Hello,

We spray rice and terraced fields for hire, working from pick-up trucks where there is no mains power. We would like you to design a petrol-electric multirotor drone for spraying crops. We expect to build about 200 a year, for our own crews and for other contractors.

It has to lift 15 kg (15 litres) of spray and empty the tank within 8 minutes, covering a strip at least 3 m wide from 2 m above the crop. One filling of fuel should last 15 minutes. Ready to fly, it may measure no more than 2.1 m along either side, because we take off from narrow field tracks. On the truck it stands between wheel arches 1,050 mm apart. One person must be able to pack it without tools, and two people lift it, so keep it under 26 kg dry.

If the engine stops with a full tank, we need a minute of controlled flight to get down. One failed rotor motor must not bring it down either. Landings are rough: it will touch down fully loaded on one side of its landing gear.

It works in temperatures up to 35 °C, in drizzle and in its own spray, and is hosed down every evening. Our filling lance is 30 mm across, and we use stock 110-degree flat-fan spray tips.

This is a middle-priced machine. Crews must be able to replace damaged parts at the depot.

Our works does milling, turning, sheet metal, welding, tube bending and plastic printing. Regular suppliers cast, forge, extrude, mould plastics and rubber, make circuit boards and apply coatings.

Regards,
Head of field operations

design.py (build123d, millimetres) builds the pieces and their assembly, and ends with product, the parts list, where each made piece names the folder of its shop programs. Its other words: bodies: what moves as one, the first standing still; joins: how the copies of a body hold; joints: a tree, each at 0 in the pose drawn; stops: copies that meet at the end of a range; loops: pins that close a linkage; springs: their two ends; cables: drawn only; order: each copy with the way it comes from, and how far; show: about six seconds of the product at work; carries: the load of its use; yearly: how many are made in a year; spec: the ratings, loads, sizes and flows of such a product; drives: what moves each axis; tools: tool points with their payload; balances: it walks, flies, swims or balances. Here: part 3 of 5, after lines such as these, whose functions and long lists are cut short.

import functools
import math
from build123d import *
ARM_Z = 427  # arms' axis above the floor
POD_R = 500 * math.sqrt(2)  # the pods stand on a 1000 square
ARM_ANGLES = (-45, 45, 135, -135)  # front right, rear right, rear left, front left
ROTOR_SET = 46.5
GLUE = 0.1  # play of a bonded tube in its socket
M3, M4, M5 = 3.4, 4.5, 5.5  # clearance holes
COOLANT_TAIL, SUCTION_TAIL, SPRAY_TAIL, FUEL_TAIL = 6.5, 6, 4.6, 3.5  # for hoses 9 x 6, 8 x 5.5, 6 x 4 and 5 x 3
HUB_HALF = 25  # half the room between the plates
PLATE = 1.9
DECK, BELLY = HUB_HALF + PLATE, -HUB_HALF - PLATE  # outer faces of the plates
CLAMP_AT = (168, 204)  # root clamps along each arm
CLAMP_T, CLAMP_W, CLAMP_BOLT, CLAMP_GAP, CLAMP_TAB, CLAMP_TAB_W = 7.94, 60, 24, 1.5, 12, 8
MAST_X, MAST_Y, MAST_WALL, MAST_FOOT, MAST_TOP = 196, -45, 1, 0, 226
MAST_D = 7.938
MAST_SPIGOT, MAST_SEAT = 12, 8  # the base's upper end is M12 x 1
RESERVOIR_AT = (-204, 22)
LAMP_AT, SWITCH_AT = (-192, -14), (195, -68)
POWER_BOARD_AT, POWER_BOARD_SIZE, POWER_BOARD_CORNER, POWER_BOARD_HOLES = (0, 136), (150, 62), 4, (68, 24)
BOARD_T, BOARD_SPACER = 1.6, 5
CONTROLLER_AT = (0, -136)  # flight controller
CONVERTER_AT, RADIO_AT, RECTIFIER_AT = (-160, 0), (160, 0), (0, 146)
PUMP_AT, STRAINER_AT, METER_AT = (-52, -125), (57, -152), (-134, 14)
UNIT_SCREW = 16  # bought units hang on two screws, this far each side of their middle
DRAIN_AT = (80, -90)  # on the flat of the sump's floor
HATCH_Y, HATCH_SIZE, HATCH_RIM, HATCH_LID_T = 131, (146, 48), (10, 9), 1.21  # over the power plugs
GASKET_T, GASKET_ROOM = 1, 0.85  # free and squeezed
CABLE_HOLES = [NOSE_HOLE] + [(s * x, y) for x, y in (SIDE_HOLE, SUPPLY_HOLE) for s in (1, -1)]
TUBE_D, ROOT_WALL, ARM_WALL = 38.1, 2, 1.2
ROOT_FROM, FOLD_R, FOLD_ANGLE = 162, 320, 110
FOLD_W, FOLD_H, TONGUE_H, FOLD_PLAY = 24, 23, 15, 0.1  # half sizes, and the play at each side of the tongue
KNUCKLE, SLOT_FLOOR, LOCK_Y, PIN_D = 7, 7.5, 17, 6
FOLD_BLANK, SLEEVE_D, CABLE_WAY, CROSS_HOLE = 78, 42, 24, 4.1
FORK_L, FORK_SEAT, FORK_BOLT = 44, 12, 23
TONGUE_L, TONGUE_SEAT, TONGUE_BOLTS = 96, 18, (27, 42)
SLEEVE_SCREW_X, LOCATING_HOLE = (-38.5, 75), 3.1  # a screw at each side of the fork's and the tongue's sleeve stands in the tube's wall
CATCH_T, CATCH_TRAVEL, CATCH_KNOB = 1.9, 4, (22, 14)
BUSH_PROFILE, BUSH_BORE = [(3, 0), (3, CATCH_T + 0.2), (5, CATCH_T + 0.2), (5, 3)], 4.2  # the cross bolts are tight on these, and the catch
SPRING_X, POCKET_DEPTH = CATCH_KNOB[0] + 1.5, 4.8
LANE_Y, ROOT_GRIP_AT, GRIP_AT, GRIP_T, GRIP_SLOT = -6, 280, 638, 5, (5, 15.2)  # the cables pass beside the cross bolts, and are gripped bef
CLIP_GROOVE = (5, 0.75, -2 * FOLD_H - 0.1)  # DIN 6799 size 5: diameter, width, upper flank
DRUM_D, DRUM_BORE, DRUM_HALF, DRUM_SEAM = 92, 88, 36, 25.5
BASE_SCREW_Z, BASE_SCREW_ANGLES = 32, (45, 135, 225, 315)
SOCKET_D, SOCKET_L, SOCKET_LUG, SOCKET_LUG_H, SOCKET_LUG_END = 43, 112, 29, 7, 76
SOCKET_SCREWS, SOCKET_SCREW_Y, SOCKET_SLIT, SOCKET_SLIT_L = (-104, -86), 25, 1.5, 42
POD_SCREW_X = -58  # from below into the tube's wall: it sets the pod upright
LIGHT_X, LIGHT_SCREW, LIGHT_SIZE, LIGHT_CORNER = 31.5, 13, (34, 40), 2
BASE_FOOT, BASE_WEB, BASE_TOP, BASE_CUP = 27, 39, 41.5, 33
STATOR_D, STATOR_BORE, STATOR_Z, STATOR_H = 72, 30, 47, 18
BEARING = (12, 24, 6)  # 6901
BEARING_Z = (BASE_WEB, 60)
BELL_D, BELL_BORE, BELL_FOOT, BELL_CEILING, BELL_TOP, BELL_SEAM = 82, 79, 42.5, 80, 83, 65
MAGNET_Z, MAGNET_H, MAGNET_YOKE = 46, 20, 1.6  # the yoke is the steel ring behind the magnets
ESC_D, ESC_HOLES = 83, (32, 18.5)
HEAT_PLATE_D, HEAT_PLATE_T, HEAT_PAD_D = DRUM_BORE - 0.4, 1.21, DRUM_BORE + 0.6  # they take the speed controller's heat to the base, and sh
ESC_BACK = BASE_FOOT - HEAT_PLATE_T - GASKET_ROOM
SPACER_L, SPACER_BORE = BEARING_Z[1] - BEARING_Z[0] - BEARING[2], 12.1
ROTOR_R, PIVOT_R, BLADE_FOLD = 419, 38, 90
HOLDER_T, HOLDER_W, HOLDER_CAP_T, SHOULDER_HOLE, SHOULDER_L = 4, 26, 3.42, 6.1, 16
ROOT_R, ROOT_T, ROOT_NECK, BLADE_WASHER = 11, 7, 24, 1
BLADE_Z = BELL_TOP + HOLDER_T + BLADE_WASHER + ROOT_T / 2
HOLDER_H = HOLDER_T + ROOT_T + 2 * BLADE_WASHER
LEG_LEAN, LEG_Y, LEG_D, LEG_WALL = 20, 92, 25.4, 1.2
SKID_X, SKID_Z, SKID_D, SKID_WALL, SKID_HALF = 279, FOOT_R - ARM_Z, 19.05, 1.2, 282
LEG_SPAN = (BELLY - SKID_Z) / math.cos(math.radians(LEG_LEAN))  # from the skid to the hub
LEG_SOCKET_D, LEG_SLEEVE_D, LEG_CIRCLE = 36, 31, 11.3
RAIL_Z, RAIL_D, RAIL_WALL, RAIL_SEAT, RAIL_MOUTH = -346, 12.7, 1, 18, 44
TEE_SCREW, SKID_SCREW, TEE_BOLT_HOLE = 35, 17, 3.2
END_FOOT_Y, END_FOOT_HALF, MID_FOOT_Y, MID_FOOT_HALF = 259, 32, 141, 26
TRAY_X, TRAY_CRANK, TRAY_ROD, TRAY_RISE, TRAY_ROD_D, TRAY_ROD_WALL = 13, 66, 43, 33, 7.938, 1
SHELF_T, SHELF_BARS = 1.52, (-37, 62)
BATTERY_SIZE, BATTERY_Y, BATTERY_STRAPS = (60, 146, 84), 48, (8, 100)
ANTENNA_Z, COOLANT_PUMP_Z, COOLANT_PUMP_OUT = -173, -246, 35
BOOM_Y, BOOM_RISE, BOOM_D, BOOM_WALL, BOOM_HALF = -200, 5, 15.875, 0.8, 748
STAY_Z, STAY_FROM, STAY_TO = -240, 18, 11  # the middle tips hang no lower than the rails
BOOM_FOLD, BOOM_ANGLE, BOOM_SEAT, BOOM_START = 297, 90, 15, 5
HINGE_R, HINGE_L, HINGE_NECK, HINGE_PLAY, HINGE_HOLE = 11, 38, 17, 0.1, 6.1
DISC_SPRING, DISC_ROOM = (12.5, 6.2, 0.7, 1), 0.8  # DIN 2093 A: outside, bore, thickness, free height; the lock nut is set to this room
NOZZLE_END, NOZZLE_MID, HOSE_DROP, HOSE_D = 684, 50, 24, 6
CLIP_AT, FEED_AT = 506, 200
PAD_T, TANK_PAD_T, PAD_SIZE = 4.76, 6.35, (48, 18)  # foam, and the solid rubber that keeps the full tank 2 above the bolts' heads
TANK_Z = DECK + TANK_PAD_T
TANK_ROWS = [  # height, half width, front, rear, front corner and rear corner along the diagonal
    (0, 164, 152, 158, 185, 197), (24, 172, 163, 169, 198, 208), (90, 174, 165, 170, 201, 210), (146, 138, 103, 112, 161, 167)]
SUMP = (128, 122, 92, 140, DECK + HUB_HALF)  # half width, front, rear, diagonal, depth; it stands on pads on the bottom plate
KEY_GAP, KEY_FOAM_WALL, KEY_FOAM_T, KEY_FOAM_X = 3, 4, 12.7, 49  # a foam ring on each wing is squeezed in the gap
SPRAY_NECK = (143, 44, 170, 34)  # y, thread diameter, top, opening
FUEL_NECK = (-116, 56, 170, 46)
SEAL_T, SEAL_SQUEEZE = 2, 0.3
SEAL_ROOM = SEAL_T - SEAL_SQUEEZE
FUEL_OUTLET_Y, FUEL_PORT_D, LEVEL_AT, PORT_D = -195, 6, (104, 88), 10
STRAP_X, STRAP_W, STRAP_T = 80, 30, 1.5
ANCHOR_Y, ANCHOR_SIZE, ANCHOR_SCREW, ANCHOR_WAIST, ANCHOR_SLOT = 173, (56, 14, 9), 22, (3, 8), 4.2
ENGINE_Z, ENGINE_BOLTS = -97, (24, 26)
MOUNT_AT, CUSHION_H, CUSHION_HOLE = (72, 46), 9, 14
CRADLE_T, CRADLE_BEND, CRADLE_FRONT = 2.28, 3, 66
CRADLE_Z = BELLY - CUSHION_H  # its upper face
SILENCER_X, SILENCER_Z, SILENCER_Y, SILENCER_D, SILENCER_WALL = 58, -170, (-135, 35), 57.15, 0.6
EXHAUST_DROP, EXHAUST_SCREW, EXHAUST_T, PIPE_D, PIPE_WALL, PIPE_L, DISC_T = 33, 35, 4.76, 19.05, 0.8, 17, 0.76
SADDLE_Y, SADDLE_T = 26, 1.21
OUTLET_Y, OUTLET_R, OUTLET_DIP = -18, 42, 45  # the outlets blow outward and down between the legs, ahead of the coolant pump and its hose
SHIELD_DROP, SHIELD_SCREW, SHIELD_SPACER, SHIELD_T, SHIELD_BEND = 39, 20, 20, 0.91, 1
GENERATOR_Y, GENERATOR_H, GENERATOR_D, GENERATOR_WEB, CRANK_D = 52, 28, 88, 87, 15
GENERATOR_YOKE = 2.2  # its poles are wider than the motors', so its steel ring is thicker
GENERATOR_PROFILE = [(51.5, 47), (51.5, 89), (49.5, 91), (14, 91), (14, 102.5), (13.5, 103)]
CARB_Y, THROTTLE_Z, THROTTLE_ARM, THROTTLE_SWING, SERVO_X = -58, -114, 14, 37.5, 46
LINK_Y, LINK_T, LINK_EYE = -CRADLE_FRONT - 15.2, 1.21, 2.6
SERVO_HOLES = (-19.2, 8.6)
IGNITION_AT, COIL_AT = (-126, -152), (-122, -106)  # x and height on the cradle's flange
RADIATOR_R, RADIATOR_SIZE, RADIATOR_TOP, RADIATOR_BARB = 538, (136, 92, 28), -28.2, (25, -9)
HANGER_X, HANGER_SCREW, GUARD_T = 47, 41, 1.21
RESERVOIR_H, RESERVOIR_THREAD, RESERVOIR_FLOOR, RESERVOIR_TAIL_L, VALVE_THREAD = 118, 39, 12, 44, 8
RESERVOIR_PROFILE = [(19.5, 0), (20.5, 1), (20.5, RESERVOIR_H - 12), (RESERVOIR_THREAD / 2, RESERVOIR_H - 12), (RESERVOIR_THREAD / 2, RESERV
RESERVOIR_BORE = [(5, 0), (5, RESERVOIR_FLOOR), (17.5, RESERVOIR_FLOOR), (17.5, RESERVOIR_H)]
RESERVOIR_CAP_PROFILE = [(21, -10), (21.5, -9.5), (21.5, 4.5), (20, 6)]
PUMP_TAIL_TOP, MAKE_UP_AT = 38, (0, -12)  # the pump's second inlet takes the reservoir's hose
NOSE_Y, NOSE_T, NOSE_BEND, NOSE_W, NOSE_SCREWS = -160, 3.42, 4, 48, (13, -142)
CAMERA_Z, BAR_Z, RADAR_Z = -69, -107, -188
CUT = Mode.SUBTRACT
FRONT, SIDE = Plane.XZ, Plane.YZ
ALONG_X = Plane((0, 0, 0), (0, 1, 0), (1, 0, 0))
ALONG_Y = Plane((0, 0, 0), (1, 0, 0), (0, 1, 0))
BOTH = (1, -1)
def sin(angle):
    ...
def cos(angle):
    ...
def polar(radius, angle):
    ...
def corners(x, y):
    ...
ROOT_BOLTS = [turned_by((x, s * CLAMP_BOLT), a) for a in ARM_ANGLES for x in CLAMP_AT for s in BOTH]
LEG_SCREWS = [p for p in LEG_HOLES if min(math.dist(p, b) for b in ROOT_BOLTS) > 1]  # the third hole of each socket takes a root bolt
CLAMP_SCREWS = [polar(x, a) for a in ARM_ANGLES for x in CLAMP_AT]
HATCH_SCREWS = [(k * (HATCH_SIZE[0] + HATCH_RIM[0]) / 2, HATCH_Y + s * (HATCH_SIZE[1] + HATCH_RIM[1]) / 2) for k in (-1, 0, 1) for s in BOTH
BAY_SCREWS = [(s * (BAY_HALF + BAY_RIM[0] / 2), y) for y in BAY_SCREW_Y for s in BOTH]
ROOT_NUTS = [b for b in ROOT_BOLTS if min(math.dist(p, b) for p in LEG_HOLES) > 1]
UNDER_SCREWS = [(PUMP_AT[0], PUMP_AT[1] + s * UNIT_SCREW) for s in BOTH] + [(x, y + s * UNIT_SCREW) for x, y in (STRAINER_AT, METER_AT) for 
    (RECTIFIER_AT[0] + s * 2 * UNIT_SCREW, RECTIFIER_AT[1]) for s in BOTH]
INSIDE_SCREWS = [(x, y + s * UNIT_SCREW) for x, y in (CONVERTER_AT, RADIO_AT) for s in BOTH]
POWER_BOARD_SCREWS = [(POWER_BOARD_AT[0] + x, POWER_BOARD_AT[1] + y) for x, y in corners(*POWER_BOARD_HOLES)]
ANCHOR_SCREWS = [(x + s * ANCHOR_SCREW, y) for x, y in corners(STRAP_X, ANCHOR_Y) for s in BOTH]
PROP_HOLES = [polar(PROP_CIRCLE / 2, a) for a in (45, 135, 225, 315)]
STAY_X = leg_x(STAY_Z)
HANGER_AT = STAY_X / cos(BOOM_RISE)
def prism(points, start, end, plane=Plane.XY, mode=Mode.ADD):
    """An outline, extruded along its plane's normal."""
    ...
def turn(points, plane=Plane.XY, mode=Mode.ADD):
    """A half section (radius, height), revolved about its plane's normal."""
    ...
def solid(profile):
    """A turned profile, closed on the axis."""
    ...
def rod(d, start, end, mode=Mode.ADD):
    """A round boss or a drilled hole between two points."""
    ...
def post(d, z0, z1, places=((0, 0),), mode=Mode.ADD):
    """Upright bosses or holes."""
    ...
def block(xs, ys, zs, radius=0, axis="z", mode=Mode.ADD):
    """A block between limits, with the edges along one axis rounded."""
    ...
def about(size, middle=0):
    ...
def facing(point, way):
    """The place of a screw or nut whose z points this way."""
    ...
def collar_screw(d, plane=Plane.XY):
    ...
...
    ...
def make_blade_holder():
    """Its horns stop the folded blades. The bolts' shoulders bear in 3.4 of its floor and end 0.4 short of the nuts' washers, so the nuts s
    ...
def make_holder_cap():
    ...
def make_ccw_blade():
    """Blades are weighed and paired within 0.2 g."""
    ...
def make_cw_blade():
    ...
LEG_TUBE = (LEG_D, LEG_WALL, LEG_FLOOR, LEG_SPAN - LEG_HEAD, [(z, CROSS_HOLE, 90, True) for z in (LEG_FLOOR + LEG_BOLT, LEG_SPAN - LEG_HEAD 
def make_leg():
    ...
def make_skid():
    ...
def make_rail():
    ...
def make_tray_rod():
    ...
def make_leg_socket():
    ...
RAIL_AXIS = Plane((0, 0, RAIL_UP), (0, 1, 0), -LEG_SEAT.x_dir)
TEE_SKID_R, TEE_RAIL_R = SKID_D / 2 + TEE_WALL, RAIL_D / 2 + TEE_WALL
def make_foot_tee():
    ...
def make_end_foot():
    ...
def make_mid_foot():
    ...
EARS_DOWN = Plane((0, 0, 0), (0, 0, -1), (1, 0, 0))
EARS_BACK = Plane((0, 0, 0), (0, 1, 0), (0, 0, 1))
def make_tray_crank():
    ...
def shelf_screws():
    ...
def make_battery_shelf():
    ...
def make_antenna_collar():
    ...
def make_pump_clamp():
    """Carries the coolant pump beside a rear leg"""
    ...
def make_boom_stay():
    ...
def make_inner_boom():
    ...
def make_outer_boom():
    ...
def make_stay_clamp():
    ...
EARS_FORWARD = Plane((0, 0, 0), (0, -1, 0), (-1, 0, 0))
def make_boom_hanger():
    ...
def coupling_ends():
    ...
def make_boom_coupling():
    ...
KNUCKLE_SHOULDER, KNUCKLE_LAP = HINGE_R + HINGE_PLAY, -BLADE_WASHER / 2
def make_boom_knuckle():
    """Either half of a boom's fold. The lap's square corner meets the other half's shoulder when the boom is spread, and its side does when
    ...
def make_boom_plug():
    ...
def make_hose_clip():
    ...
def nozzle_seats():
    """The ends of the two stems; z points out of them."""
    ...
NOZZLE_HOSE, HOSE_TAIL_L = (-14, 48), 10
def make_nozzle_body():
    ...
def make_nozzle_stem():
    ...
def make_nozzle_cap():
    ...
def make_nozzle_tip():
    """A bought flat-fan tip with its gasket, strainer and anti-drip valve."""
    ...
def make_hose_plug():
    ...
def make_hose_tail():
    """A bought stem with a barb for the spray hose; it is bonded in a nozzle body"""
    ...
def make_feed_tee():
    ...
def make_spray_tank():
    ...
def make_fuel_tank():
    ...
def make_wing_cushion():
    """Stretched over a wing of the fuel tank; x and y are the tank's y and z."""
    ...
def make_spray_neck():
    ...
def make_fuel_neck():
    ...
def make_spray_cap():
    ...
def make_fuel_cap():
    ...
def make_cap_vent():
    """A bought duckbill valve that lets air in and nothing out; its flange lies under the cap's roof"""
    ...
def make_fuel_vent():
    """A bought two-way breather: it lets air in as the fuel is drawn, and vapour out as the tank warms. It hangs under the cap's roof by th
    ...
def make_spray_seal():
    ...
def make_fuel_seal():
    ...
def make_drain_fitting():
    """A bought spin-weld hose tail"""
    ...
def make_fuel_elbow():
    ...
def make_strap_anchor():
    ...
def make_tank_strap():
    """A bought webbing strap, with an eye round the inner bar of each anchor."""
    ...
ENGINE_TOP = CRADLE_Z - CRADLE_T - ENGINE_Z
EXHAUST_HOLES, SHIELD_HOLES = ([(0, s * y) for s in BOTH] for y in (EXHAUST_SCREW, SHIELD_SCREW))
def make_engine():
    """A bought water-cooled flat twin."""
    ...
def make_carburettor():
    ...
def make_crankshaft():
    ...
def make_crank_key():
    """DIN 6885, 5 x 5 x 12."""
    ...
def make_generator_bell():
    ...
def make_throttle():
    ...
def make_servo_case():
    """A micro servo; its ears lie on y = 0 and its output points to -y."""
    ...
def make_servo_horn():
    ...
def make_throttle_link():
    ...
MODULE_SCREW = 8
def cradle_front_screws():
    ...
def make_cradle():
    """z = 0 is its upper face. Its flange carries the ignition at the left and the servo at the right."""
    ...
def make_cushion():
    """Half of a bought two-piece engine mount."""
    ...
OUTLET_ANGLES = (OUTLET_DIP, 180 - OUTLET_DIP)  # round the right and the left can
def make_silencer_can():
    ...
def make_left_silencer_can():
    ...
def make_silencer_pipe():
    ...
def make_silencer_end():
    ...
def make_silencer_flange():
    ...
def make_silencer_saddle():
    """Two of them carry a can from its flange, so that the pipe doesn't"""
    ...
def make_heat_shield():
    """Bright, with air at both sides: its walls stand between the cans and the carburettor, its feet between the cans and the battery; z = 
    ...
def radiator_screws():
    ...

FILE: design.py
def make_radiator():
    """Bought; z = 0 is its upper face."""
    length, width, high = RADIATOR_SIZE
    with BuildPart() as radiator:
        block(about(length - 20), about(width - 3), (-high + 1, 0))
        for s in BOTH:
            block((s * (length / 2 - 14), s * length / 2), about(width), (-high, 0), 3, "x")  # end tanks
            rod(COOLANT_TAIL, *[(-length / 2 - out, s * RADIATOR_BARB[0], RADIATOR_BARB[1]) for out in (0, 14)])
        with GridLocations(5, 0, 21, 1), Locations((0, 0, -high / 2)):  # air ways between the fins
            Box(3.4, width - 20, high, mode=CUT)
        post(3, -8, 0, radiator_screws(), CUT)
    return radiator.part


def make_radiator_guard():
    with BuildPart() as guard:
        block(about(RADIATOR_SIZE[0] - 14), about(RADIATOR_SIZE[1]), (0, GUARD_T), 4)
        for k in range(6):
            block(about(104), about(8.5, (k - 2.5) * 12), (0, GUARD_T), 4, mode=CUT)
        post(M3, 0, GUARD_T, radiator_screws(), CUT)
    return guard.part


HANGER_FOOT, HANGER_WING, HANGER_LUG, HANGER_LUG_TOP = RADIATOR_TOP + GUARD_T, 5, 25, 6


def radiator_hanger_blank():
    top = HANGER_FOOT + HANGER_WING
    with BuildPart() as blank:
        prism([(-46, HANGER_FOOT), (46, HANGER_FOOT), (46, top, 1.5), (30, top, 3), (30, HANGER_LUG_TOP, 2), (0, HANGER_LUG_TOP), (-16, -12), (-22, top, 4), (-46, top, 1.5)], -CLAMP_T / 2, CLAMP_T / 2)
        post(TUBE_D + 7, -CLAMP_T / 2, CLAMP_T / 2)
        post(TUBE_D + GLUE, -CLAMP_T, CLAMP_T, mode=CUT)
        block((0, 31), about(SOCKET_SLIT), about(20), mode=CUT)
    return blank.part


def make_radiator_hanger():
    """Flat in x and y, with y upward; a screw draws its slit shut on the arm."""
    blank, top = radiator_hanger_blank(), HANGER_FOOT + HANGER_WING
    with BuildPart() as hanger:
        add(blank)
        rod(M3, (HANGER_LUG, 0, 0), (HANGER_LUG, 12, 0), CUT)
        rod(3, (HANGER_LUG, 0, 0), (HANGER_LUG, -10, 0), CUT)
        rod(2.5, (HANGER_LUG, 0, 0), (HANGER_LUG, -12.5, 0), CUT)
        for s in BOTH:
            rod(M3, (s * HANGER_SCREW, HANGER_FOOT, 0), (s * HANGER_SCREW, top, 0), CUT)
    return hanger.part


RESERVOIR_RELIEF, RESERVOIR_SEAM = (37.5, RESERVOIR_H - 12, RESERVOIR_H - 10), (39.8, RESERVOIR_H - 26, RESERVOIR_H - 24)
RESERVOIR_CAP_BORE = [(RESERVOIR_THREAD / 2, -10), (RESERVOIR_THREAD / 2, SEAL_ROOM)]
RESERVOIR_CAP_GRIP = (10, SEAL_ROOM + 1.3, RESERVOIR_CAP_PROFILE[-1][1], [polar(23.5, 60 * k) for k in range(6)])


def make_reservoir():
    with BuildPart() as can:
        turn(RESERVOIR_PROFILE + RESERVOIR_BORE[::-1])
        groove(*RESERVOIR_RELIEF)
        groove(*RESERVOIR_SEAM)
    return can.part


def make_reservoir_cap():
    with BuildPart() as cap:
        turn(solid(RESERVOIR_CAP_PROFILE))
        turn(solid(RESERVOIR_CAP_BORE), mode=CUT)
        post(*RESERVOIR_CAP_GRIP, CUT)
        post(VALVE_THREAD, SEAL_ROOM, RESERVOIR_CAP_PROFILE[-1][1], mode=CUT)
    return cap.part


def make_relief_valve():
    """Bought; it is screwed into the reservoir's cap from inside"""
    top = RESERVOIR_CAP_PROFILE[-1][1]
    with BuildPart() as valve:
        turn(solid([(5, SEAL_ROOM - 14), (5, SEAL_ROOM), (VALVE_THREAD / 2, SEAL_ROOM), (VALVE_THREAD / 2, top)]))
        prism([polar(6 / cos(30), 60 * k) for k in range(6)], SEAL_ROOM - 5, SEAL_ROOM)
        post(3, SEAL_ROOM - 4, top, mode=CUT)
        post(3, SEAL_ROOM - 14, SEAL_ROOM - 10, mode=CUT)
    return valve.part


def make_reservoir_seal():
    return make_ring(32, RESERVOIR_THREAD - 1.4, SEAL_T)


def make_reservoir_tail():
    """A bought hose tail, M10 x 1; z = 0 is its collar."""
    with BuildPart() as tail:
        turn(solid([(5, RESERVOIR_FLOOR), (5, 0), (6, 0), (6, 12 - RESERVOIR_TAIL_L), (COOLANT_TAIL / 2, 12 - RESERVOIR_TAIL_L), (COOLANT_TAIL / 2, -RESERVOIR_TAIL_L)]))
        prism([polar(8.1, 60 * k) for k in range(6)], -6, 0)
        post(5, -RESERVOIR_TAIL_L, RESERVOIR_FLOOR, mode=CUT)
    return tail.part


def make_coolant_pump():
    with BuildPart() as pump:
        turn(solid([(13, -22), (15, -20), (15, 8), (18, 8), (18, 22), (8, 26), (COOLANT_TAIL / 2, 26), (COOLANT_TAIL / 2, PUMP_TAIL_TOP)]))
        post(COOLANT_TAIL, 20, PUMP_TAIL_TOP, [MAKE_UP_AT])
        rod(COOLANT_TAIL, (0, -9, 15), (28, -9, 15))
    return pump.part


# ---- Nose, and the bought units

NOSE_PATH = [(-128, 0), (NOSE_Y, 0), (NOSE_Y, RADAR_Z - 14 - BELLY)]


def nose_unit_screws():
    return [(s * 13, z) for z in (CAMERA_Z, BAR_Z, RADAR_Z) for s in BOTH]


def make_nose_bracket():
    """z = 0 is the face under the hub."""
    with BuildPart() as bracket:
        prism(bent_strip(NOSE_PATH, NOSE_T, NOSE_BEND), -NOSE_W / 2, NOSE_W / 2, SIDE)
        post(M4, -5, 0, nose_screws(), CUT)
        for x, z in nose_unit_screws():
            rod(M3, (x, NOSE_Y, z - BELLY), (x, NOSE_Y + 5, z - BELLY), CUT)
        for z in (CAMERA_Z, BAR_Z, RADAR_Z):  # for the plugs
            rod(10, (0, NOSE_Y, z - BELLY), (0, NOSE_Y + 5, z - BELLY), CUT)
    return bracket.part


def back_holes(pitch):
    """Two tapped holes in a unit whose back is y = 0."""
    for s in BOTH:
        rod(3, (s * pitch, 0, 0), (s * pitch, -8, 0), CUT)


def make_camera():
    with BuildPart() as camera:
        block(about(42), (-27, 0), about(40), 4, "y")
        block(about(36), (-27, -26), about(34), 2, "y", CUT)
        turn(solid([(9, -26), (9, -31), (7.5, -35)]), ALONG_Y)
        turn(solid([(3, -33), (5.5, -35)]), ALONG_Y, CUT)
        back_holes(13)
    return camera.part


def make_stereo_bar():
    with BuildPart() as bar:
        block(about(172), (-33, 0), about(27), 5, "y")
        block(about(160), (-25, -8), (12, 14), 3, mode=CUT)
        for s in BOTH:
            block(about(26, s * 69), (-33, -30), about(17), 3, "y", CUT)
            rod(12, (s * 71, -30, 0), (s * 71, -32.5, 0))
        rod(15, (0, -33, 0), (0, -36, 0))
        rod(9, (0, -34, 0), (0, -36, 0), CUT)
        back_holes(13)
    return bar.part


def make_radar():
    with BuildPart() as radar:
        block(about(70), (-13, 0), about(68), 11, "y")
        chamfer(radar.edges().group_by(Axis.Y)[0], 1)
        back_holes(13)
    return radar.part


def unit_foot(width, depth):
    """The foot of a unit that hangs under the hub, with its two tapped holes."""
    block(about(width), about(2 * UNIT_SCREW + 10), (-depth, 0), 3)
    post(3, -7, 0, [(0, s * UNIT_SCREW) for s in BOTH], CUT)


PUMP_DROP, STRAINER_DROP, METER_DROP = 42, 27, 18


def make_spray_pump():
    z = -PUMP_DROP
    with BuildPart() as pump:
        turn(solid([(20, -12), (20, 46), (17, 50)]), ALONG_Y.shift_origin((0, 0, z)))  # motor
        block(about(46), (-46, -12), about(46, z), 14, "y")  # head
        rod(20, (0, -46, z), (0, -52, z))
        for x, dz in corners(14.5, 14.5):
            rod(6, (x, -46, z + dz), (x, -48.5, z + dz))
        for s, tail in zip(BOTH, (SUCTION_TAIL, SPRAY_TAIL)):
            rod(tail, (0, -20, -STRAINER_DROP), (s * 33, -20, -STRAINER_DROP))
        unit_foot(26, 26)
    return pump.part


def make_strainer():
    z = -STRAINER_DROP
    with BuildPart() as strainer:
        rod(26, (0, -14, z), (0, 22, z))
        rod(30, (0, -26, z), (0, -14, z))
        for k in range(8):  # the lobed cap
            x, dz = polar(14.5, 45 * k)
            rod(7, (x, -25.5, z + dz), (x, -14.5, z + dz))
        rod(SUCTION_TAIL, (0, 14, z), (0, 14, z - 22))
        rod(SUCTION_TAIL, (0, 7, z), (-22, 7, z))
        unit_foot(12, 17)
    return strainer.part


def make_flow_meter():
    with BuildPart() as meter:
        unit_foot(18, 28)
        rod(SPRAY_TAIL, (0, -31, -METER_DROP), (0, 31, -METER_DROP))
    return meter.part


def make_rectifier():
    """The generator's controller, with its fins in the rotor wash."""
    with BuildPart() as unit:
        block(about(112), about(54), (-32, 0), 4)
        with GridLocations(7, 0, 15, 1), Locations((0, 0, -26)):
            Box(4.5, 54, 12, mode=CUT)
        post(3, -7, 0, [(s * 2 * UNIT_SCREW, 0) for s in BOTH], CUT)
    return unit.part


def make_bay_unit(width, length, high):
    """A cased unit that stands in a side bay, with a plug at each end."""
    with BuildPart() as unit:
        block(about(width), about(length), (0, high), 3)
        block(about(width - 10), about(length + 8), (4, high - 4))
        post(3, 0, 7, [(0, s * UNIT_SCREW) for s in BOTH], CUT)
    return unit.part


def make_flight_controller():
    with BuildPart() as unit:
        block(about(72), about(46), (0, 19), 3)
        for s in BOTH:  # rows of sockets
            block((s * 26, s * 36), about(40), (12, 19), mode=CUT)
            with Locations((s * 31, 0, 10)), GridLocations(0, 5, 1, 7):
                Box(7, 2.8, 4, mode=CUT)
        with Locations((0, 23, 8)), GridLocations(7, 0, 5, 1):
            Box(5, 6, 9, mode=CUT)
    return unit.part


def make_module(width, depth, high):
    """A potted ignition unit; its back is y = 0."""
    with BuildPart() as unit:
        block(about(width), (-depth, 0), about(high), 3, "x")
        block(about(width - 4), (5 - depth, -5), (high / 2 - 1, high / 2), mode=CUT)
        back_holes(MODULE_SCREW)
    return unit.part


def make_battery():
    width, length, high = BATTERY_SIZE
    with BuildPart() as battery:
        block(about(width), about(length), (0, high))
        fillet(battery.edges(), 4)
        block(about(24), (length / 2, length / 2 + 14), (high - 22, high - 10), 2, "y")  # anti-spark plug
    return battery.part


def make_battery_strap():
    width, _, high = BATTERY_SIZE
    with BuildPart() as strap:
        block(about(width + 3), about(16), (-SHELF_T - 1.5, high + 1.5), 1.6, "y")
        block(about(width), about(16), (-SHELF_T, high), mode=CUT)
    return strap.part


def make_gnss_puck():
    """z = 0 is the mast's top."""
    with BuildPart() as puck:
        turn([(0, 15), (23, 15, 3), (24, 0, 2), (8, -2), (5, -11), (MAST_D / 2 + 0.05, -11), (MAST_D / 2 + 0.05, 0), (0, 0)])
    return puck.part


def make_link_antenna():
    with BuildPart() as antenna:
        turn(solid([(2.55, 0), (2.55, 18), (4.5, 19), (4.5, 26), (3.5, 27)]))
    return antenna.part


def make_status_lamp():
    with BuildPart() as lamp:
        turn([(0, -14), (4, -14), (4, 0), (7, 0), (7, 24, 5), (0, 24)])
    return lamp.part


def make_stop_switch():
    """z = 0 is the plate's upper face."""
    with BuildPart() as switch:
        block(about(8), about(13), (-12, -PLATE))
        turn(solid([(3, -PLATE), (3, 5), (1.4, 5), (1.6, 14.5)]))
    return switch.part


def make_level_sensor():
    with BuildPart() as sensor:
        turn(solid([(PORT_D / 2 - 1, -9), (PORT_D / 2 + 0.7, -3.2), (PORT_D / 2 + 0.25, -3), (PORT_D / 2 + 0.25, 0), (8, 0), (8, 3), (6.5, 4.5)]))
    return sensor.part


# ---- Where everything stands

HUB, FLIP, HALF_TURN = Pos(0, 0, ARM_Z), Rot(180, 0, 0), Rot(0, 0, 180)
TO_X, TO_Y, TO_FRONT = ALONG_X.location, ALONG_Y.location, FRONT.location


def at(x, y, z):
    return HUB * Pos(x, y, z)


def up_leg(z):
    return Pos(0, 0, (z - SKID_Z) / cos(LEG_LEAN))


ARMS = [HUB * Rot(0, 0, a) for a in ARM_ANGLES]
FOLDS = [arm * Pos(FOLD_R, 0, 0) for arm in ARMS]
PODS = [arm * Pos(POD_R, 0, 0) for arm in ARMS]
SLEEVE_SCREWS = [fold * facing((x, s * SLEEVE_D / 2, 0), (0, s, 0)) for fold in FOLDS for x in SLEEVE_SCREW_X for s in BOTH]
CATCH_SPRINGS = [fold * Pos(SPRING_X, CATCH_KNOB[1], FOLD_H - POCKET_DEPTH / 2) * TO_X for fold in FOLDS]
LIGHTS = [pod * Pos(LIGHT_X - BOARD_T, 0, 0) * TO_X for pod in PODS]
MOTORS = [pod * turn_over for pod in PODS for turn_over in (Rot(), FLIP)]  # upper and lower of each pod
ROTORS = [MOTORS[2 * i + k] * Rot(0, 0, BOTH[k] * (BOTH[i % 2] * ROTOR_SET - a)) for i, a in enumerate(ARM_ANGLES) for k in (0, 1)]
CLOCKWISE = [(i + k) % 2 == 0 for i in range(4) for k in (0, 1)]  # seen from above

HOLDERS = [rotor * Pos(0, 0, BELL_TOP) for rotor in ROTORS]
PIVOT_PLACES = [holder * Rot(0, 0, a) * Pos(PIVOT_R, 0, 0) for holder in HOLDERS for a in (0, 180)]
BLADES = [pivot * Pos(0, 0, BLADE_Z - BELL_TOP) * (FLIP if k // 2 % 2 else Rot()) for k, pivot in enumerate(PIVOT_PLACES)]
CONTROLLERS = [motor * Pos(0, 0, ESC_BACK) * FLIP for motor in MOTORS]
SKIDS = [HUB * side * Pos(SKID_X, 0, SKID_Z) * Rot(0, -LEG_LEAN, 0) for side in (Rot(), HALF_TURN)]
LEGS = [skid * Pos(0, -s * LEG_Y, 0) for skid in SKIDS for s in BOTH]  # right front, right rear, left rear, left front
FRONT_LEGS = [LEGS[0], LEGS[3] * HALF_TURN]
LEG_BOLTS = [leg * Pos(0, 0, z) * TO_Y for leg in LEGS for z, *_ in LEG_TUBE[4]]
SKID_BOLTS = [leg * Pos(0, s * SKID_SCREW, 0) * TO_X for leg in LEGS for s in BOTH]
RAIL_BOLTS = [leg * RAIL_AXIS.location * facing((0, 0, TEE_SCREW), (0, 1, 0)) for leg in LEGS]
CRANKS = [at(TRAY_X - s * TRAY_CRANK, t * LEG_Y, RAIL_Z) * Rot(0, 0, 90 - 90 * s) for s in BOTH for t in BOTH]
SHELF = at(TRAY_X, 0, RAIL_Z + TRAY_RISE + TRAY_ROD_D / 2)
BATTERY = SHELF * Pos(0, BATTERY_Y, SHELF_T)
STAYS = [leg * up_leg(STAY_Z) for leg in FRONT_LEGS]
ANTENNAS = [leg * up_leg(ANTENNA_Z) for leg in FRONT_LEGS]
PUMP_CLAMP = LEGS[2] * up_leg(COOLANT_PUMP_Z) * Rot(0, 0, 145)
COOLANT_PUMP = PUMP_CLAMP * Pos(COOLANT_PUMP_OUT, 0, 0)
BOOM = at(0, BOOM_Y, STAY_Z - HANGER_AT * sin(BOOM_RISE))
BOOMS = [BOOM * side * Rot(0, -BOOM_RISE, 0) for side in (Rot(), HALF_TURN)]  # right, left; x runs outward
BOOM_BACKS = [BOOMS[0], BOOMS[1] * FLIP]  # the same, with y toward the tail
HANGERS = [boom * Pos(HANGER_AT, 0, 0) for boom in BOOM_BACKS]
HINGES = [boom * Pos(BOOM_FOLD, 0, 0) for boom in BOOM_BACKS]
BOOM_PIVOTS = [boom * Pos(BOOM_FOLD, 0, 0) for boom in BOOMS]
NOZZLES = [BOOMS[k] * Pos(s, 0, 0) * HALF_TURN for k, s in ((0, NOZZLE_END), (1, NOZZLE_END), (1, NOZZLE_MID))]
TIPS = [nozzle * seat.location for nozzle in NOZZLES for seat in nozzle_seats()]
HOSE_PORTS = [nozzle * facing((x, 0, -HOSE_DROP), (x, 0, 0)) for x in NOZZLE_HOSE for nozzle in NOZZLES]  # the first two are plugged
CLIPS = [BOOMS[k] * Pos(s, 0, 0) for k, s in ((0, CLIP_AT), (1, CLIP_AT), (1, FEED_AT))]
FEED = CLIPS[2] * Pos(0, 0, -HOSE_DROP) * HALF_TURN
TANK = at(0, 0, TANK_Z)
NECKS = [TANK * Pos(0, neck[0], neck[2]) for neck in (SPRAY_NECK, FUEL_NECK)]
DECK_PADS = [at(*polar(r, a), DECK) * Rot(0, 0, a + 90) for r, a in ((143, 0), (143, 180), (177.5, 270), *[(153.5, a) for a in ARM_ANGLES])]
LID_PAD = at(0, -108, DECK + PLATE)
CONTROLLER_PADS = [at(CONTROLLER_AT[0] + s * 27, CONTROLLER_AT[1], -HUB_HALF) * Rot(0, 0, 90) for s in BOTH]
SUMP_PADS = [at(*polar(74.5, a), -HUB_HALF) * Rot(0, 0, a + 90) for a in (0, 90, 180, 270)]
ENGINE = at(0, 0, ENGINE_Z)
MOUNTS = [at(x, y, CRADLE_Z) for x, y in corners(*MOUNT_AT)]
MOUNT_FOOT = -CRADLE_T - CUSHION_H
SILENCERS = [at(s * SILENCER_X, 0, SILENCER_Z) * TO_Y for s in BOTH]
OUTLETS = [can * Rot(0, 0, angle) * Pos(OUTLET_R, 0, OUTLET_Y) * TO_X for can, angle in zip(SILENCERS, OUTLET_ANGLES)]
SHIELD = ENGINE * Pos(0, 0, -SHIELD_DROP - SHIELD_SPACER)
EXHAUSTS = [ENGINE * Pos(s * SILENCER_X, 0, -EXHAUST_DROP) for s in BOTH]
SERVO = at(SERVO_X, -CRADLE_FRONT, THROTTLE_Z)
LINK = at(0, LINK_Y, THROTTLE_Z + THROTTLE_ARM) * TO_FRONT
RADIATORS = [arm * Pos(RADIATOR_R, 0, RADIATOR_TOP) for arm in ARMS[1:3]]
RADIATOR_HANGERS = [arm * Pos(RADIATOR_R + s * HANGER_X, 0, 0) * side * TO_X for arm, side in zip(ARMS[1:3], (HALF_TURN, Rot())) for s in BOTH]
RESERVOIR = at(*RESERVOIR_AT, DECK)
RESERVOIR_TOP = RESERVOIR * Pos(0, 0, RESERVOIR_H)
MASTS = [at(s * MAST_X, MAST_Y, 0) for s in BOTH]
LEVEL_SENSOR = TANK * Pos(*LEVEL_AT, TANK_ROWS[3][0])
COLLARS = {
    "Tray crank": [crank * collar_screw(RAIL_D, EARS_DOWN) for crank in CRANKS],
    "Stay clamp": [stay * collar_screw(LEG_D, EARS_BACK) for stay in STAYS],
    "Antenna collar": [antenna * collar_screw(LEG_D, EARS_BACK) for antenna in ANTENNAS],
    "Pump clamp": [PUMP_CLAMP * collar_screw(LEG_D, EARS_BACK), COOLANT_PUMP * collar_screw(30, EARS_BACK)],
    "Boom hanger": [hanger * collar_screw(BOOM_D, EARS_FORWARD) for hanger in HANGERS],
    "Boom coupling": [BOOM * collar_screw(BOOM_D, end) for end in coupling_ends()],
    "Nozzle body": [nozzle * collar_screw(BOOM_D, ALONG_X) for nozzle in NOZZLES],
}
COLLAR_SCREWS = [place for places in COLLARS.values() for place in places]

if __name__ == "__main__":
    m3 = {length: make_button_screw(3, length) for length in (5, 8, 10, 12, 14, 16, 25, 30)}
    m4 = {length: make_button_screw(4, length) for length in (6, 10, 12, 30, 40)}
    m5 = {length: make_button_screw(5, length) for length in (12, 35)}
    nut = {d: make_lock_nut(d) for d in (3, 4, 5, 6, 12)}
    tapping = {length: make_tapping_screw(length) for length in (9.5, 13)}

    def copies(piece, places):
        return [place * piece for place in places]

    def each(places, *steps):
        return [place * step for place in places for step in steps]

    def over(points, z, turn_over=Rot()):
        return [at(x, y, z) * turn_over for x, y in points]

    assembly = Compound(children=[
        at(0, 0, BELLY) * make_bottom_plate(),  # Bottom plate-1
        at(0, 0, HUB_HALF) * make_top_plate(),  # Top plate-1
        at(0, 0, DECK) * make_hatch_gasket(),  # Hatch gasket-1
        at(0, 0, DECK + GASKET_ROOM) * make_hatch_lid(),  # Hatch lid-1
        at(0, 0, DECK) * make_bay_lid(),  # Bay lid-1
        *copies(m3[5], over(HATCH_SCREWS, DECK + GASKET_ROOM + HATCH_LID_T) + over(BAY_SCREWS, DECK + PLATE)),  # Lid screw
        *copies(make_hub_band(), [HUB * Rot(0, 0, 90 * k) for k in range(4)]),  # Hub band
        *copies(make_root_clamp(), each(ARMS, *[Pos(x, 0, 0) * TO_X for x in CLAMP_AT])),  # Root clamp
        *copies(m4[10], over(CLAMP_SCREWS[::2], BELLY, FLIP)),  # Clamp screw
        *copies(m4[6], over(CLAMP_SCREWS[1::2], BELLY, FLIP)),  # Short clamp screw
        *copies(make_cap_screw(4, 60), over(ROOT_BOLTS, DECK)),  # Root bolt
        *copies(nut[4], over(ROOT_NUTS, BELLY, FLIP)),  # Root nut
        *copies(make_grommet(), over(CABLE_HOLES, BELLY)),  # Grommet
        *copies(make_mast_base(), MASTS),  # Mast base
        *copies(make_thin_nut(MAST_SPIGOT, 18, 6), each(MASTS, Pos(0, 0, DECK))),  # Mast nut
        *copies(make_mast(), MASTS),  # Mast
        *copies(make_gnss_puck(), each(MASTS, Pos(0, 0, MAST_TOP))),  # Satellite antenna
        at(*POWER_BOARD_AT, BOARD_SPACER - HUB_HALF) * make_power_board(),  # Power board-1
        *copies(make_ring(3.2, 6, BOARD_SPACER), over(POWER_BOARD_SCREWS, -HUB_HALF)),  # Board spacer
        *copies(m3[14], over(POWER_BOARD_SCREWS, BOARD_SPACER + BOARD_T - HUB_HALF)),  # Board screw
        *copies(nut[3], over(POWER_BOARD_SCREWS, BELLY, FLIP)),  # Board nut
        at(*CONTROLLER_AT, PAD_T - HUB_HALF) * make_flight_controller(),  # Flight controller-1
        *copies(make_pad(), [*CONTROLLER_PADS, LID_PAD]),  # Pad
        *copies(make_tank_pad(), DECK_PADS + SUMP_PADS),  # Tank pad
        at(*CONVERTER_AT, -HUB_HALF) * make_bay_unit(30, 60, 20),  # Converter-1
        at(*RADIO_AT, -HUB_HALF) * make_bay_unit(30, 50, 15),  # Radio-1
        at(*RECTIFIER_AT, BELLY) * make_rectifier(),  # Generator controller-1
        at(*PUMP_AT, BELLY) * make_spray_pump(),  # Spray pump-1
        at(*STRAINER_AT, BELLY) * make_strainer(),  # Strainer-1
        at(*METER_AT, BELLY) * make_flow_meter(),  # Flow meter-1
        *copies(m3[8], over(UNDER_SCREWS, -HUB_HALF) + over(INSIDE_SCREWS, BELLY, FLIP)),  # Unit screw
        at(*LAMP_AT, DECK) * make_status_lamp(),  # Status lamp-1
        at(*LAMP_AT, HUB_HALF) * FLIP * make_thin_nut(8, 13, 4),  # Lamp nut-1
        at(*SWITCH_AT, DECK) * make_stop_switch(),  # Stop switch-1
        at(*SWITCH_AT, DECK) * make_thin_nut(6, 10, 3.2),  # Switch nut-1

        *copies(make_root_tube(), each(FOLDS, TO_X)),  # Root tube
        *copies(make_root_grip(), each(ARMS, Pos(ROOT_GRIP_AT, 0, 0) * TO_X)),  # Root grip
        *copies(make_fold_fork(), FOLDS),  # Fold fork
        *copies(make_fold_tongue(), FOLDS),  # Fold tongue
        *copies(make_arm_tube(), each(FOLDS, TO_X)),  # Arm tube
        *copies(make_cable_grip(), each(ARMS, Pos(GRIP_AT, 0, 0) * TO_X)),  # Cable grip
        *copies(make_fold_pin(), each(FOLDS, Pos(0, -FOLD_W, FOLD_H))),  # Fold pin
        *copies(make_e_clip(5, 11, 0.7), each(FOLDS, Pos(0, -FOLD_W, FOLD_H + CLIP_GROOVE[2] - 0.72))),  # Fold clip
        *copies(make_lock_pin(), each(FOLDS, Pos(0, LOCK_Y, FOLD_H))),  # Lock pin
        *copies(make_pin_catch(), each(FOLDS, Pos(0, 0, FOLD_H))),  # Pin catch
        *copies(make_cap_screw(3, 6), each(FOLDS, Pos(*CATCH_KNOB, FOLD_H + CATCH_T))),  # Catch knob
        *copies(make_catch_spring(), CATCH_SPRINGS),  # Catch spring
        *copies(make_catch_bush(), each(FOLDS, *[Pos(x, 0, FOLD_H) for x in TONGUE_BOLTS])),  # Catch bush
        *copies(m3[5], SLEEVE_SCREWS),  # Sleeve screw
        *copies(make_cap_screw(4, 55), each(FOLDS, Pos(-FORK_BOLT, 0, FOLD_H), *[Pos(x, 0, FOLD_H + BUSH_PROFILE[-1][1]) for x in TONGUE_BOLTS])),  # Cross bolt
        *copies(nut[4], each(FOLDS, *[Pos(x, 0, -FOLD_H) * FLIP for x in (-FORK_BOLT, *TONGUE_BOLTS)])),  # Cross nut

        *copies(make_pod_drum(), PODS),  # Pod drum
        *copies(make_pod_socket(), PODS),  # Pod socket
        *copies(make_cap_screw(3, 14), each(PODS, *[Pos(x, y, SOCKET_LUG_H) for x, y in socket_screws()])),  # Socket screw
        *copies(m3[5], each(PODS, Pos(POD_SCREW_X, 0, -SOCKET_D / 2) * FLIP)),  # Pod screw
        *copies(make_light_lens(), PODS),  # Light lens
        *copies(make_light_board(), LIGHTS),  # Light board
        *copies(tapping[9.5], each(LIGHTS, *[Pos(s * LIGHT_SCREW, 0, 0) * FLIP for s in BOTH])),  # Light screw
        *copies(make_pod_cover(), each(PODS, Rot(0, 0, 90), Rot(0, 0, -90))),  # Pod cover
        *copies(make_motor_base(), MOTORS),  # Motor base
        *copies(m3[8], each(MOTORS, *[Rot(0, 0, a) * Pos(DRUM_D / 2, 0, BASE_SCREW_Z) * TO_X for a in BASE_SCREW_ANGLES])),  # Base screw
        *copies(make_heat_plate(), each(MOTORS, Pos(0, 0, BASE_FOOT - HEAT_PLATE_T))),  # Heat plate
        *copies(make_heat_pad(), each(MOTORS, Pos(0, 0, BASE_FOOT - HEAT_PLATE_T - GASKET_T))),  # Heat pad
        *copies(make_speed_controller(), CONTROLLERS),  # Speed controller
        *copies(m3[10], each(CONTROLLERS, *[Pos(x, y, BOARD_T) for x, y in corners(*ESC_HOLES)])),  # Controller screw
        *copies(make_stator(STATOR_D, STATOR_BORE, STATOR_Z, STATOR_H, 24), MOTORS),  # Motor stator
        *copies(make_ring(15.9, BEARING[1], BEARING[2]), each(MOTORS, *[Pos(0, 0, z) for z in BEARING_Z])),  # Bearing outer ring
        *copies(make_ring(BEARING[0], 15.8, BEARING[2]), each(MOTORS, *[Pos(0, 0, z) for z in BEARING_Z])),  # Bearing inner ring
        *copies(make_bearing_spacer(), each(MOTORS, Pos(0, 0, BEARING_Z[1] - SPACER_L))),  # Bearing spacer
        *copies(make_magnet_ring(BELL_BORE, STATOR_D + 1, MAGNET_Z, MAGNET_H, 28, MAGNET_YOKE), ROTORS),  # Motor magnets
        *copies(make_motor_bell(), ROTORS),  # Motor bell
        *copies(make_motor_shaft(), ROTORS),  # Motor shaft
        *copies(make_circlip(), each(ROTORS, Pos(0, 0, BASE_WEB - 1.05))),  # Shaft circlip
        *copies(make_blade_holder(), HOLDERS),  # Blade holder
        *copies(make_holder_cap(), each(HOLDERS, Pos(0, 0, HOLDER_H))),  # Holder cap
        *copies(m3[25], each(HOLDERS, *[Pos(x, y, HOLDER_H + HOLDER_CAP_T) for x, y in PROP_HOLES])),  # Rotor screw
        *copies(make_blade_bolt(), each(PIVOT_PLACES, Pos(0, 0, HOLDER_H + HOLDER_CAP_T - SHOULDER_L))),  # Blade bolt
        *copies(make_ring(5.3, 10, 1), each(PIVOT_PLACES, FLIP)),  # Nut washer
        *copies(nut[5], each(PIVOT_PLACES, Pos(0, 0, -1) * FLIP)),  # Blade nut
        *copies(make_ring(6.2, 18, BLADE_WASHER), each(PIVOT_PLACES, Pos(0, 0, HOLDER_T), Pos(0, 0, HOLDER_H - BLADE_WASHER))),  # Blade washer
        *copies(make_cw_blade(), [place for k, place in enumerate(BLADES) if CLOCKWISE[k // 2]]),  # Clockwise blade
        *copies(make_ccw_blade(), [place for k, place in enumerate(BLADES) if not CLOCKWISE[k // 2]]),  # Anticlockwise blade

        *copies(make_leg_socket(), each(LEGS, Pos(0, 0, LEG_SPAN))),  # Leg socket
        *copies(m4[10], over(LEG_SCREWS, -HUB_HALF)),  # Leg screw
        *copies(make_leg(), LEGS),  # Leg
        *copies(make_foot_tee(), LEGS),  # Foot tee
        *copies(m4[40], each(LEG_BOLTS, Pos(0, 0, LEG_SLEEVE_D / 2))),  # Leg bolt
        *copies(nut[4], each(LEG_BOLTS, Pos(0, 0, -LEG_SLEEVE_D / 2) * FLIP)),  # Leg nut
        *copies(make_skid(), each(SKIDS, TO_Y)),  # Skid
        *copies(m3[30], each(SKID_BOLTS, Pos(0, 0, TEE_SKID_R + 0.1))),  # Skid bolt
        *copies(nut[3], each(SKID_BOLTS, Pos(0, 0, -TEE_SKID_R - 0.1) * FLIP)),  # Skid nut
        *copies(m3[25], each(RAIL_BOLTS, Pos(0, 0, TEE_RAIL_R))),  # Rail bolt
        *copies(nut[3], each(RAIL_BOLTS, Pos(0, 0, -TEE_RAIL_R) * FLIP)),  # Rail nut
        *copies(make_mid_foot(), each(SKIDS, *[Rot(0, LEG_LEAN, 0) * side * Pos(0, MID_FOOT_Y, 0) * TO_Y for side in (Rot(), HALF_TURN)])),  # Middle foot
        *copies(make_end_foot(), each(SKIDS, *[Rot(0, LEG_LEAN, 0) * side * Pos(0, END_FOOT_Y, 0) * TO_Y for side in (Rot(), HALF_TURN)])),  # End foot
        *copies(make_rail(), [at(0, s * LEG_Y, RAIL_Z) * TO_X for s in BOTH]),  # Rail
        *copies(make_tray_crank(), CRANKS),  # Tray crank
        *copies(make_tray_rod(), [at(TRAY_X - s * TRAY_ROD, 0, RAIL_Z + TRAY_RISE) * TO_Y for s in BOTH]),  # Tray rod
        SHELF * make_battery_shelf(),  # Battery shelf-1
        *copies(m3[14], [SHELF * Pos(x, y, SHELF_T) for x, y in shelf_screws()]),  # Shelf screw
        *copies(nut[3], [SHELF * Pos(x, y, -TRAY_ROD_D) * FLIP for x, y in shelf_screws()]),  # Shelf nut
        BATTERY * make_battery(),  # Battery-1
        *copies(make_battery_strap(), [SHELF * Pos(0, y, SHELF_T) for y in BATTERY_STRAPS]),  # Battery strap
        *copies(make_antenna_collar(), ANTENNAS),  # Antenna collar
        *copies(make_link_antenna(), each(ANTENNAS, Pos(LEG_D / 2 + 2, 0, 0) * TO_X)),  # Link antenna
        *copies(tapping[13], COLLAR_SCREWS),  # Collar screw

        *copies(make_stay_clamp(), STAYS),  # Stay clamp
        *copies(make_boom_stay(), [at(s * STAY_X, 0, STAY_Z) * TO_Y for s in BOTH]),  # Boom stay
        *copies(make_boom_hanger(), HANGERS),  # Boom hanger
        BOOM * make_boom_coupling(),  # Boom coupling-1
        *copies(make_inner_boom(), each(BOOMS, TO_X)),  # Inner boom
        *copies(make_outer_boom(), each(BOOMS, TO_X)),  # Outer boom
        *copies(make_boom_knuckle(), each(HINGES, Rot(0, 180, 0), Rot())),  # Boom knuckle
        *copies(make_ring(6.2, 18, BLADE_WASHER), each(BOOM_PIVOTS, Pos(0, 0, KNUCKLE_LAP))),  # Boom washer
        *copies(make_disc_spring(), each(BOOM_PIVOTS, Pos(0, 0, HINGE_R))),  # Boom spring
        *copies(make_button_screw(6, 30), each(BOOM_PIVOTS, Pos(0, 0, HINGE_R + DISC_ROOM))),  # Boom bolt
        *copies(nut[6], each(BOOM_PIVOTS, Pos(0, 0, -HINGE_R) * FLIP)),  # Boom nut
        *copies(make_boom_plug(), each(BOOMS, Pos(BOOM_HALF, 0, 0) * TO_X)),  # Boom plug
        *copies(make_hose_clip(), CLIPS),  # Hose clip
        FEED * make_feed_tee(),  # Feed tee-1
        *copies(make_nozzle_body(), NOZZLES),  # Nozzle body
        *copies(make_nozzle_stem(), TIPS),  # Nozzle stem
        *copies(make_nozzle_tip(), TIPS),  # Nozzle tip
        *copies(make_nozzle_cap(), TIPS),  # Nozzle cap
        *copies(make_hose_plug(), HOSE_PORTS[:2]),  # Hose plug
        *copies(make_hose_tail(), HOSE_PORTS[2:]),  # Hose tail

        TANK * make_spray_tank(),  # Spray tank-1
        TANK * make_fuel_tank(),  # Fuel tank-1
        NECKS[0] * make_spray_neck(),  # Spray neck-1
        NECKS[1] * make_fuel_neck(),  # Fuel neck-1
        NECKS[0] * make_spray_cap(),  # Spray cap-1
        NECKS[1] * make_fuel_cap(),  # Fuel cap-1
        NECKS[0] * Pos(0, 0, -SEAL_SQUEEZE) * make_spray_seal(),  # Spray seal-1
        NECKS[1] * Pos(0, 0, -SEAL_SQUEEZE) * make_fuel_seal(),  # Fuel seal-1
        NECKS[0] * make_cap_vent(),  # Cap vent-1
        NECKS[1] * make_fuel_vent(),  # Fuel vent-1
        *copies(make_wing_cushion(), [TANK * Pos(x, 0, 0) * TO_X for x in (KEY_FOAM_X, -KEY_FOAM_X - KEY_FOAM_T)]),  # Wing cushion
        TANK * Pos(*DRAIN_AT, -SUMP[4]) * make_drain_fitting(),  # Drain fitting-1
        TANK * Pos(0, FUEL_OUTLET_Y, 0) * make_fuel_elbow(),  # Fuel elbow-1
        LEVEL_SENSOR * make_level_sensor(),  # Level sensor-1
        *copies(make_strap_anchor(), over(corners(STRAP_X, ANCHOR_Y), DECK)),  # Strap anchor
        *copies(m3[16], over(ANCHOR_SCREWS, DECK + ANCHOR_SIZE[2])),  # Anchor screw
        *copies(nut[3], over(ANCHOR_SCREWS, HUB_HALF, FLIP)),  # Anchor nut
        *copies(make_tank_strap(), [TANK * Pos(s * STRAP_X, 0, 0) for s in BOTH]),  # Tank strap

        ENGINE * make_engine(),  # Engine-1
        ENGINE * make_carburettor(),  # Carburettor-1
        ENGINE * make_crankshaft(),  # Crankshaft-1
        at(0, 0, THROTTLE_Z) * make_throttle(),  # Throttle-1
        ENGINE * TO_Y * make_stator(GENERATOR_D, 36, GENERATOR_Y, GENERATOR_H, 18),  # Generator stator-1
        ENGINE * TO_Y * make_magnet_ring(99, GENERATOR_D + 1.4, GENERATOR_Y - 1, GENERATOR_H + 2, 24, GENERATOR_YOKE),  # Generator magnets-1
        ENGINE * TO_Y * make_generator_bell(),  # Generator bell-1
        ENGINE * make_crank_key(),  # Crank key-1
        ENGINE * TO_Y * Pos(0, 0, GENERATOR_PROFILE[-1][1]) * nut[12],  # Crank nut-1
        SERVO * make_servo_case(),  # Servo case-1
        SERVO * make_servo_horn(),  # Servo horn-1
        *copies(make_cap_screw(2, 5), [SERVO * Pos(0, -2.5, -z) * TO_FRONT for z in SERVO_HOLES]),  # Servo screw
        LINK * make_throttle_link(),  # Throttle link-1
        *copies(make_e_clip(1.9, 4.5, 0.5), [LINK * Pos(x, 0, 1.42) for x in (0, SERVO_X)]),  # Link clip
        at(0, 0, CRADLE_Z) * make_cradle(),  # Cradle-1
        *copies(m5[12], over(corners(*ENGINE_BOLTS), CRADLE_Z)),  # Engine screw
        at(IGNITION_AT[0], -CRADLE_FRONT, IGNITION_AT[1]) * make_module(40, 22, 24),  # Ignition unit-1
        at(COIL_AT[0], -CRADLE_FRONT, COIL_AT[1]) * make_module(26, 18, 18),  # Ignition coil-1
        *copies(m3[8], [at(x, CRADLE_T - CRADLE_FRONT, z) * TO_Y for x, z in cradle_front_screws()]),  # Ignition screw
        *copies(make_cushion(), each(MOUNTS, Rot(), Pos(0, 0, -CRADLE_T) * FLIP)),  # Mount cushion
        *copies(make_ring(5.2, 8, CUSHION_H - MOUNT_FOOT), each(MOUNTS, Pos(0, 0, MOUNT_FOOT))),  # Mount sleeve
        *copies(make_ring(5.3, 20, 1.2), each(MOUNTS, Pos(0, 0, MOUNT_FOOT) * FLIP)),  # Mount washer
        *copies(m5[35], over(corners(*MOUNT_AT), -HUB_HALF)),  # Mount bolt
        *copies(nut[5], each(MOUNTS, Pos(0, 0, MOUNT_FOOT - 1.2) * FLIP)),  # Mount nut
        SILENCERS[0] * make_silencer_can(),  # Silencer can-1
        SILENCERS[1] * make_left_silencer_can(),  # Left silencer can-1
        *copies(make_silencer_end(), each(SILENCERS, Pos(0, 0, SILENCER_Y[0] - DISC_T), Pos(0, 0, SILENCER_Y[1]))),  # Silencer end
        *copies(make_silencer_pipe(), EXHAUSTS + OUTLETS),  # Silencer pipe
        *copies(make_silencer_saddle(), [at(s * SILENCER_X, t * SADDLE_Y, SILENCER_Z) * TO_FRONT for s in BOTH for t in BOTH]),  # Silencer saddle
        *copies(make_silencer_flange(), EXHAUSTS),  # Silencer flange
        *copies(make_cap_screw(4, 12), each(EXHAUSTS, *[Pos(x, y, 7) for x, y in EXHAUST_HOLES])),  # Exhaust screw
        SHIELD * make_heat_shield(),  # Heat shield-1
        *copies(make_ring(4.3, 10, SHIELD_SPACER), [SHIELD * Pos(x, y) for x, y in SHIELD_HOLES]),  # Shield spacer
        *copies(m4[30], [SHIELD * Pos(x, y, -SHIELD_T) * FLIP for x, y in SHIELD_HOLES]),  # Shield screw

        *copies(make_radiator(), RADIATORS),  # Radiator
        *copies(make_radiator_guard(), RADIATORS),  # Radiator guard
        *copies(make_radiator_hanger(), RADIATOR_HANGERS),  # Radiator hanger
        *copies(m3[12], each(RADIATOR_HANGERS, *[facing((x, y, 0), (0, 1, 0)) for x, y in ((HANGER_LUG, HANGER_LUG_TOP), *[(s * HANGER_SCREW, HANGER_FOOT + HANGER_WING) for s in BOTH])])),  # Hanger screw
        RESERVOIR * make_reservoir(),  # Reservoir-1
        RESERVOIR_TOP * make_reservoir_cap(),  # Reservoir cap-1
        RESERVOIR_TOP * Pos(0, 0, -SEAL_SQUEEZE) * make_reservoir_seal(),  # Reservoir seal-1
        RESERVOIR_TOP * make_relief_valve(),  # Relief valve-1
        RESERVOIR * Pos(0, 0, -PLATE) * make_reservoir_tail(),  # Reservoir tail-1
        PUMP_CLAMP * make_pump_clamp(),  # Pump clamp-1
        COOLANT_PUMP * make_coolant_pump(),  # Coolant pump-1

        at(0, 0, BELLY) * make_nose_bracket(),  # Nose bracket-1
        *copies(m4[12], over(nose_screws(), -HUB_HALF)),  # Nose screw
        *copies(nut[4], over(nose_screws(), BELLY - NOSE_T, FLIP)),  # Nose nut
        at(0, NOSE_Y, CAMERA_Z) * make_camera(),  # Camera-1
        at(0, NOSE_Y, BAR_Z) * make_stereo_bar(),  # Stereo bar-1
        at(0, NOSE_Y, RADAR_Z) * make_radar(),  # Radar-1
        *copies(m3[10], [at(x, NOSE_Y + NOSE_T, z) * TO_Y for x, z in nose_unit_screws()]),  # Sensor screw
    ])


# ---- The product

DARK, CARBON, TUBE, BRIGHT = (f"{shade} anodised" for shade in ("#38383a", "#303032", "#505052", "#707072"))
BLACK, GREEN, WHITE, STEEL, ACETAL = "#2c2c2e plastic", "#8ccf2e plastic", "#f2f2f2 plastic", "stainless steel", "acetal (POM)"
AL, AL_HARD, AL_SHEET, SS = "aluminium 6061-T6", "aluminium 7075-T6", "aluminium 5052-H32", "stainless steel 304"
MOTOR_KIT = "frameless outrunner motor kit 7218, 100 KV, 48 V 1300 W, 2.4 N m"
GENERATOR_KIT = "frameless outrunner starter-generator kit 8828, 48 V 6000 W at 11500 rpm"
ENGINE_UNIT = "water-cooled two-stroke flat-twin petrol engine 80 cc, 6.5 kW at 11500 rpm, with carburettor and head thermistor"
SERVO_UNIT = "throttle servo 23 x 12, 5 V 3 W, metal case and gears, 0.18 N m, with pin horn"
MOUNT_UNIT = "two-piece rubber engine mount 22 x 20, M5, with sleeve"


def made(name, material, finish, **more):
    return {name: {"folder": name.lower().replace(" ", "_"), "material": material, "finish": finish, **more}}


def bought(name, what, material, finish, grams, **more):
    return {name: {"bought": what, "material": material, "finish": finish, "grams": grams, **more}}


def standard(what, *names, finish="blackened steel"):
    return {name: {"bought": what, "finish": finish} for name in names}


def thread(d, pitch, start, end, male=False):
    return {"male": male, "d": d, "pitch": pitch, "from": list(start), "to": list(end)}


def tapped(points, way, deep=7):
    return [thread(3, 0.5, p, Vector(p) + Vector(way) * deep) for p in points]


def cap_thread(d, pitch, deep, male=False):
    return [thread(d, pitch, (0, 0, -deep), (0, 0, 0), male)]


FOOT_THREADS = tapped([(0, s * UNIT_SCREW, 0) for s in BOTH], (0, 0, -1))
BAY_THREADS = tapped([(0, s * UNIT_SCREW, 0) for s in BOTH], (0, 0, 1))
SENSOR_THREADS, MODULE_THREADS = (tapped([(s * x, 0, 0) for s in BOTH], (0, -1, 0), 8) for x in (13, MODULE_SCREW))
VALVE_SEAT = (0, 0, SEAL_ROOM), (0, 0, RESERVOIR_CAP_PROFILE[-1][1])
ENGINE_THREADS = [thread(5, 0.8, (x, y, ENGINE_TOP), (x, y, ENGINE_TOP - 12)) for x, y in corners(*ENGINE_BOLTS)] + [thread(4, 0.7, (x, y, -SHIELD_DROP), (x, y, 10 - SHIELD_DROP)) for x, y in SHIELD_HOLES]

PIECES = {
    **made("Bottom plate", AL_HARD, CARBON), **made("Top plate", AL_HARD, DARK), **made("Hub band", AL_SHEET, CARBON), **made("Root clamp", AL, DARK),
    **made("Mast base", AL, CARBON, threads=[thread(MAST_SPIGOT, 1, (0, 0, DECK), (0, 0, DECK + 8), True)]), **made("Mast", AL_HARD, TUBE), **made("Power board", "FR4", "black plastic"), **made("Pad", "foam", "black rubber"),
    **made("Hatch lid", AL_HARD, DARK), **made("Hatch gasket", "rubber EPDM", "black rubber"), **made("Bay lid", AL_HARD, DARK), **made("Tank pad", "rubber EPDM", "black rubber"), **made("Wing cushion", "foam", "black rubber"),
    **made("Root tube", AL, TUBE), **made("Arm tube", AL, TUBE), **made("Fold fork", AL_HARD, DARK), **made("Fold tongue", AL_HARD, DARK),
    **made("Fold pin", "stainless steel 303", STEEL), **made("Lock pin", "stainless steel 303", STEEL), **made("Pin catch", AL_HARD, TUBE),
    **made("Catch bush", "stainless steel 303", STEEL), **made("Catch spring", SS, STEEL),
    **made("Root grip", "rubber EPDM", "black rubber"), **made("Cable grip", "rubber EPDM", "black rubber"),
    **made("Pod drum", AL, DARK), **made("Pod socket", AL, DARK), **made("Light lens", "PC", "#18e030 plastic"), **made("Light board", "FR4", "white plastic"), **made("Pod cover", "ASA", "#444446 plastic"),
    **made("Motor base", AL, DARK), **made("Speed controller", "FR4", "green plastic"), **made("Motor bell", AL, DARK), **made("Motor shaft", "stainless steel 303", STEEL),
    **made("Heat plate", AL_SHEET, DARK), **made("Heat pad", "silicone", "grey rubber"), **made("Bearing spacer", AL, "aluminium"),
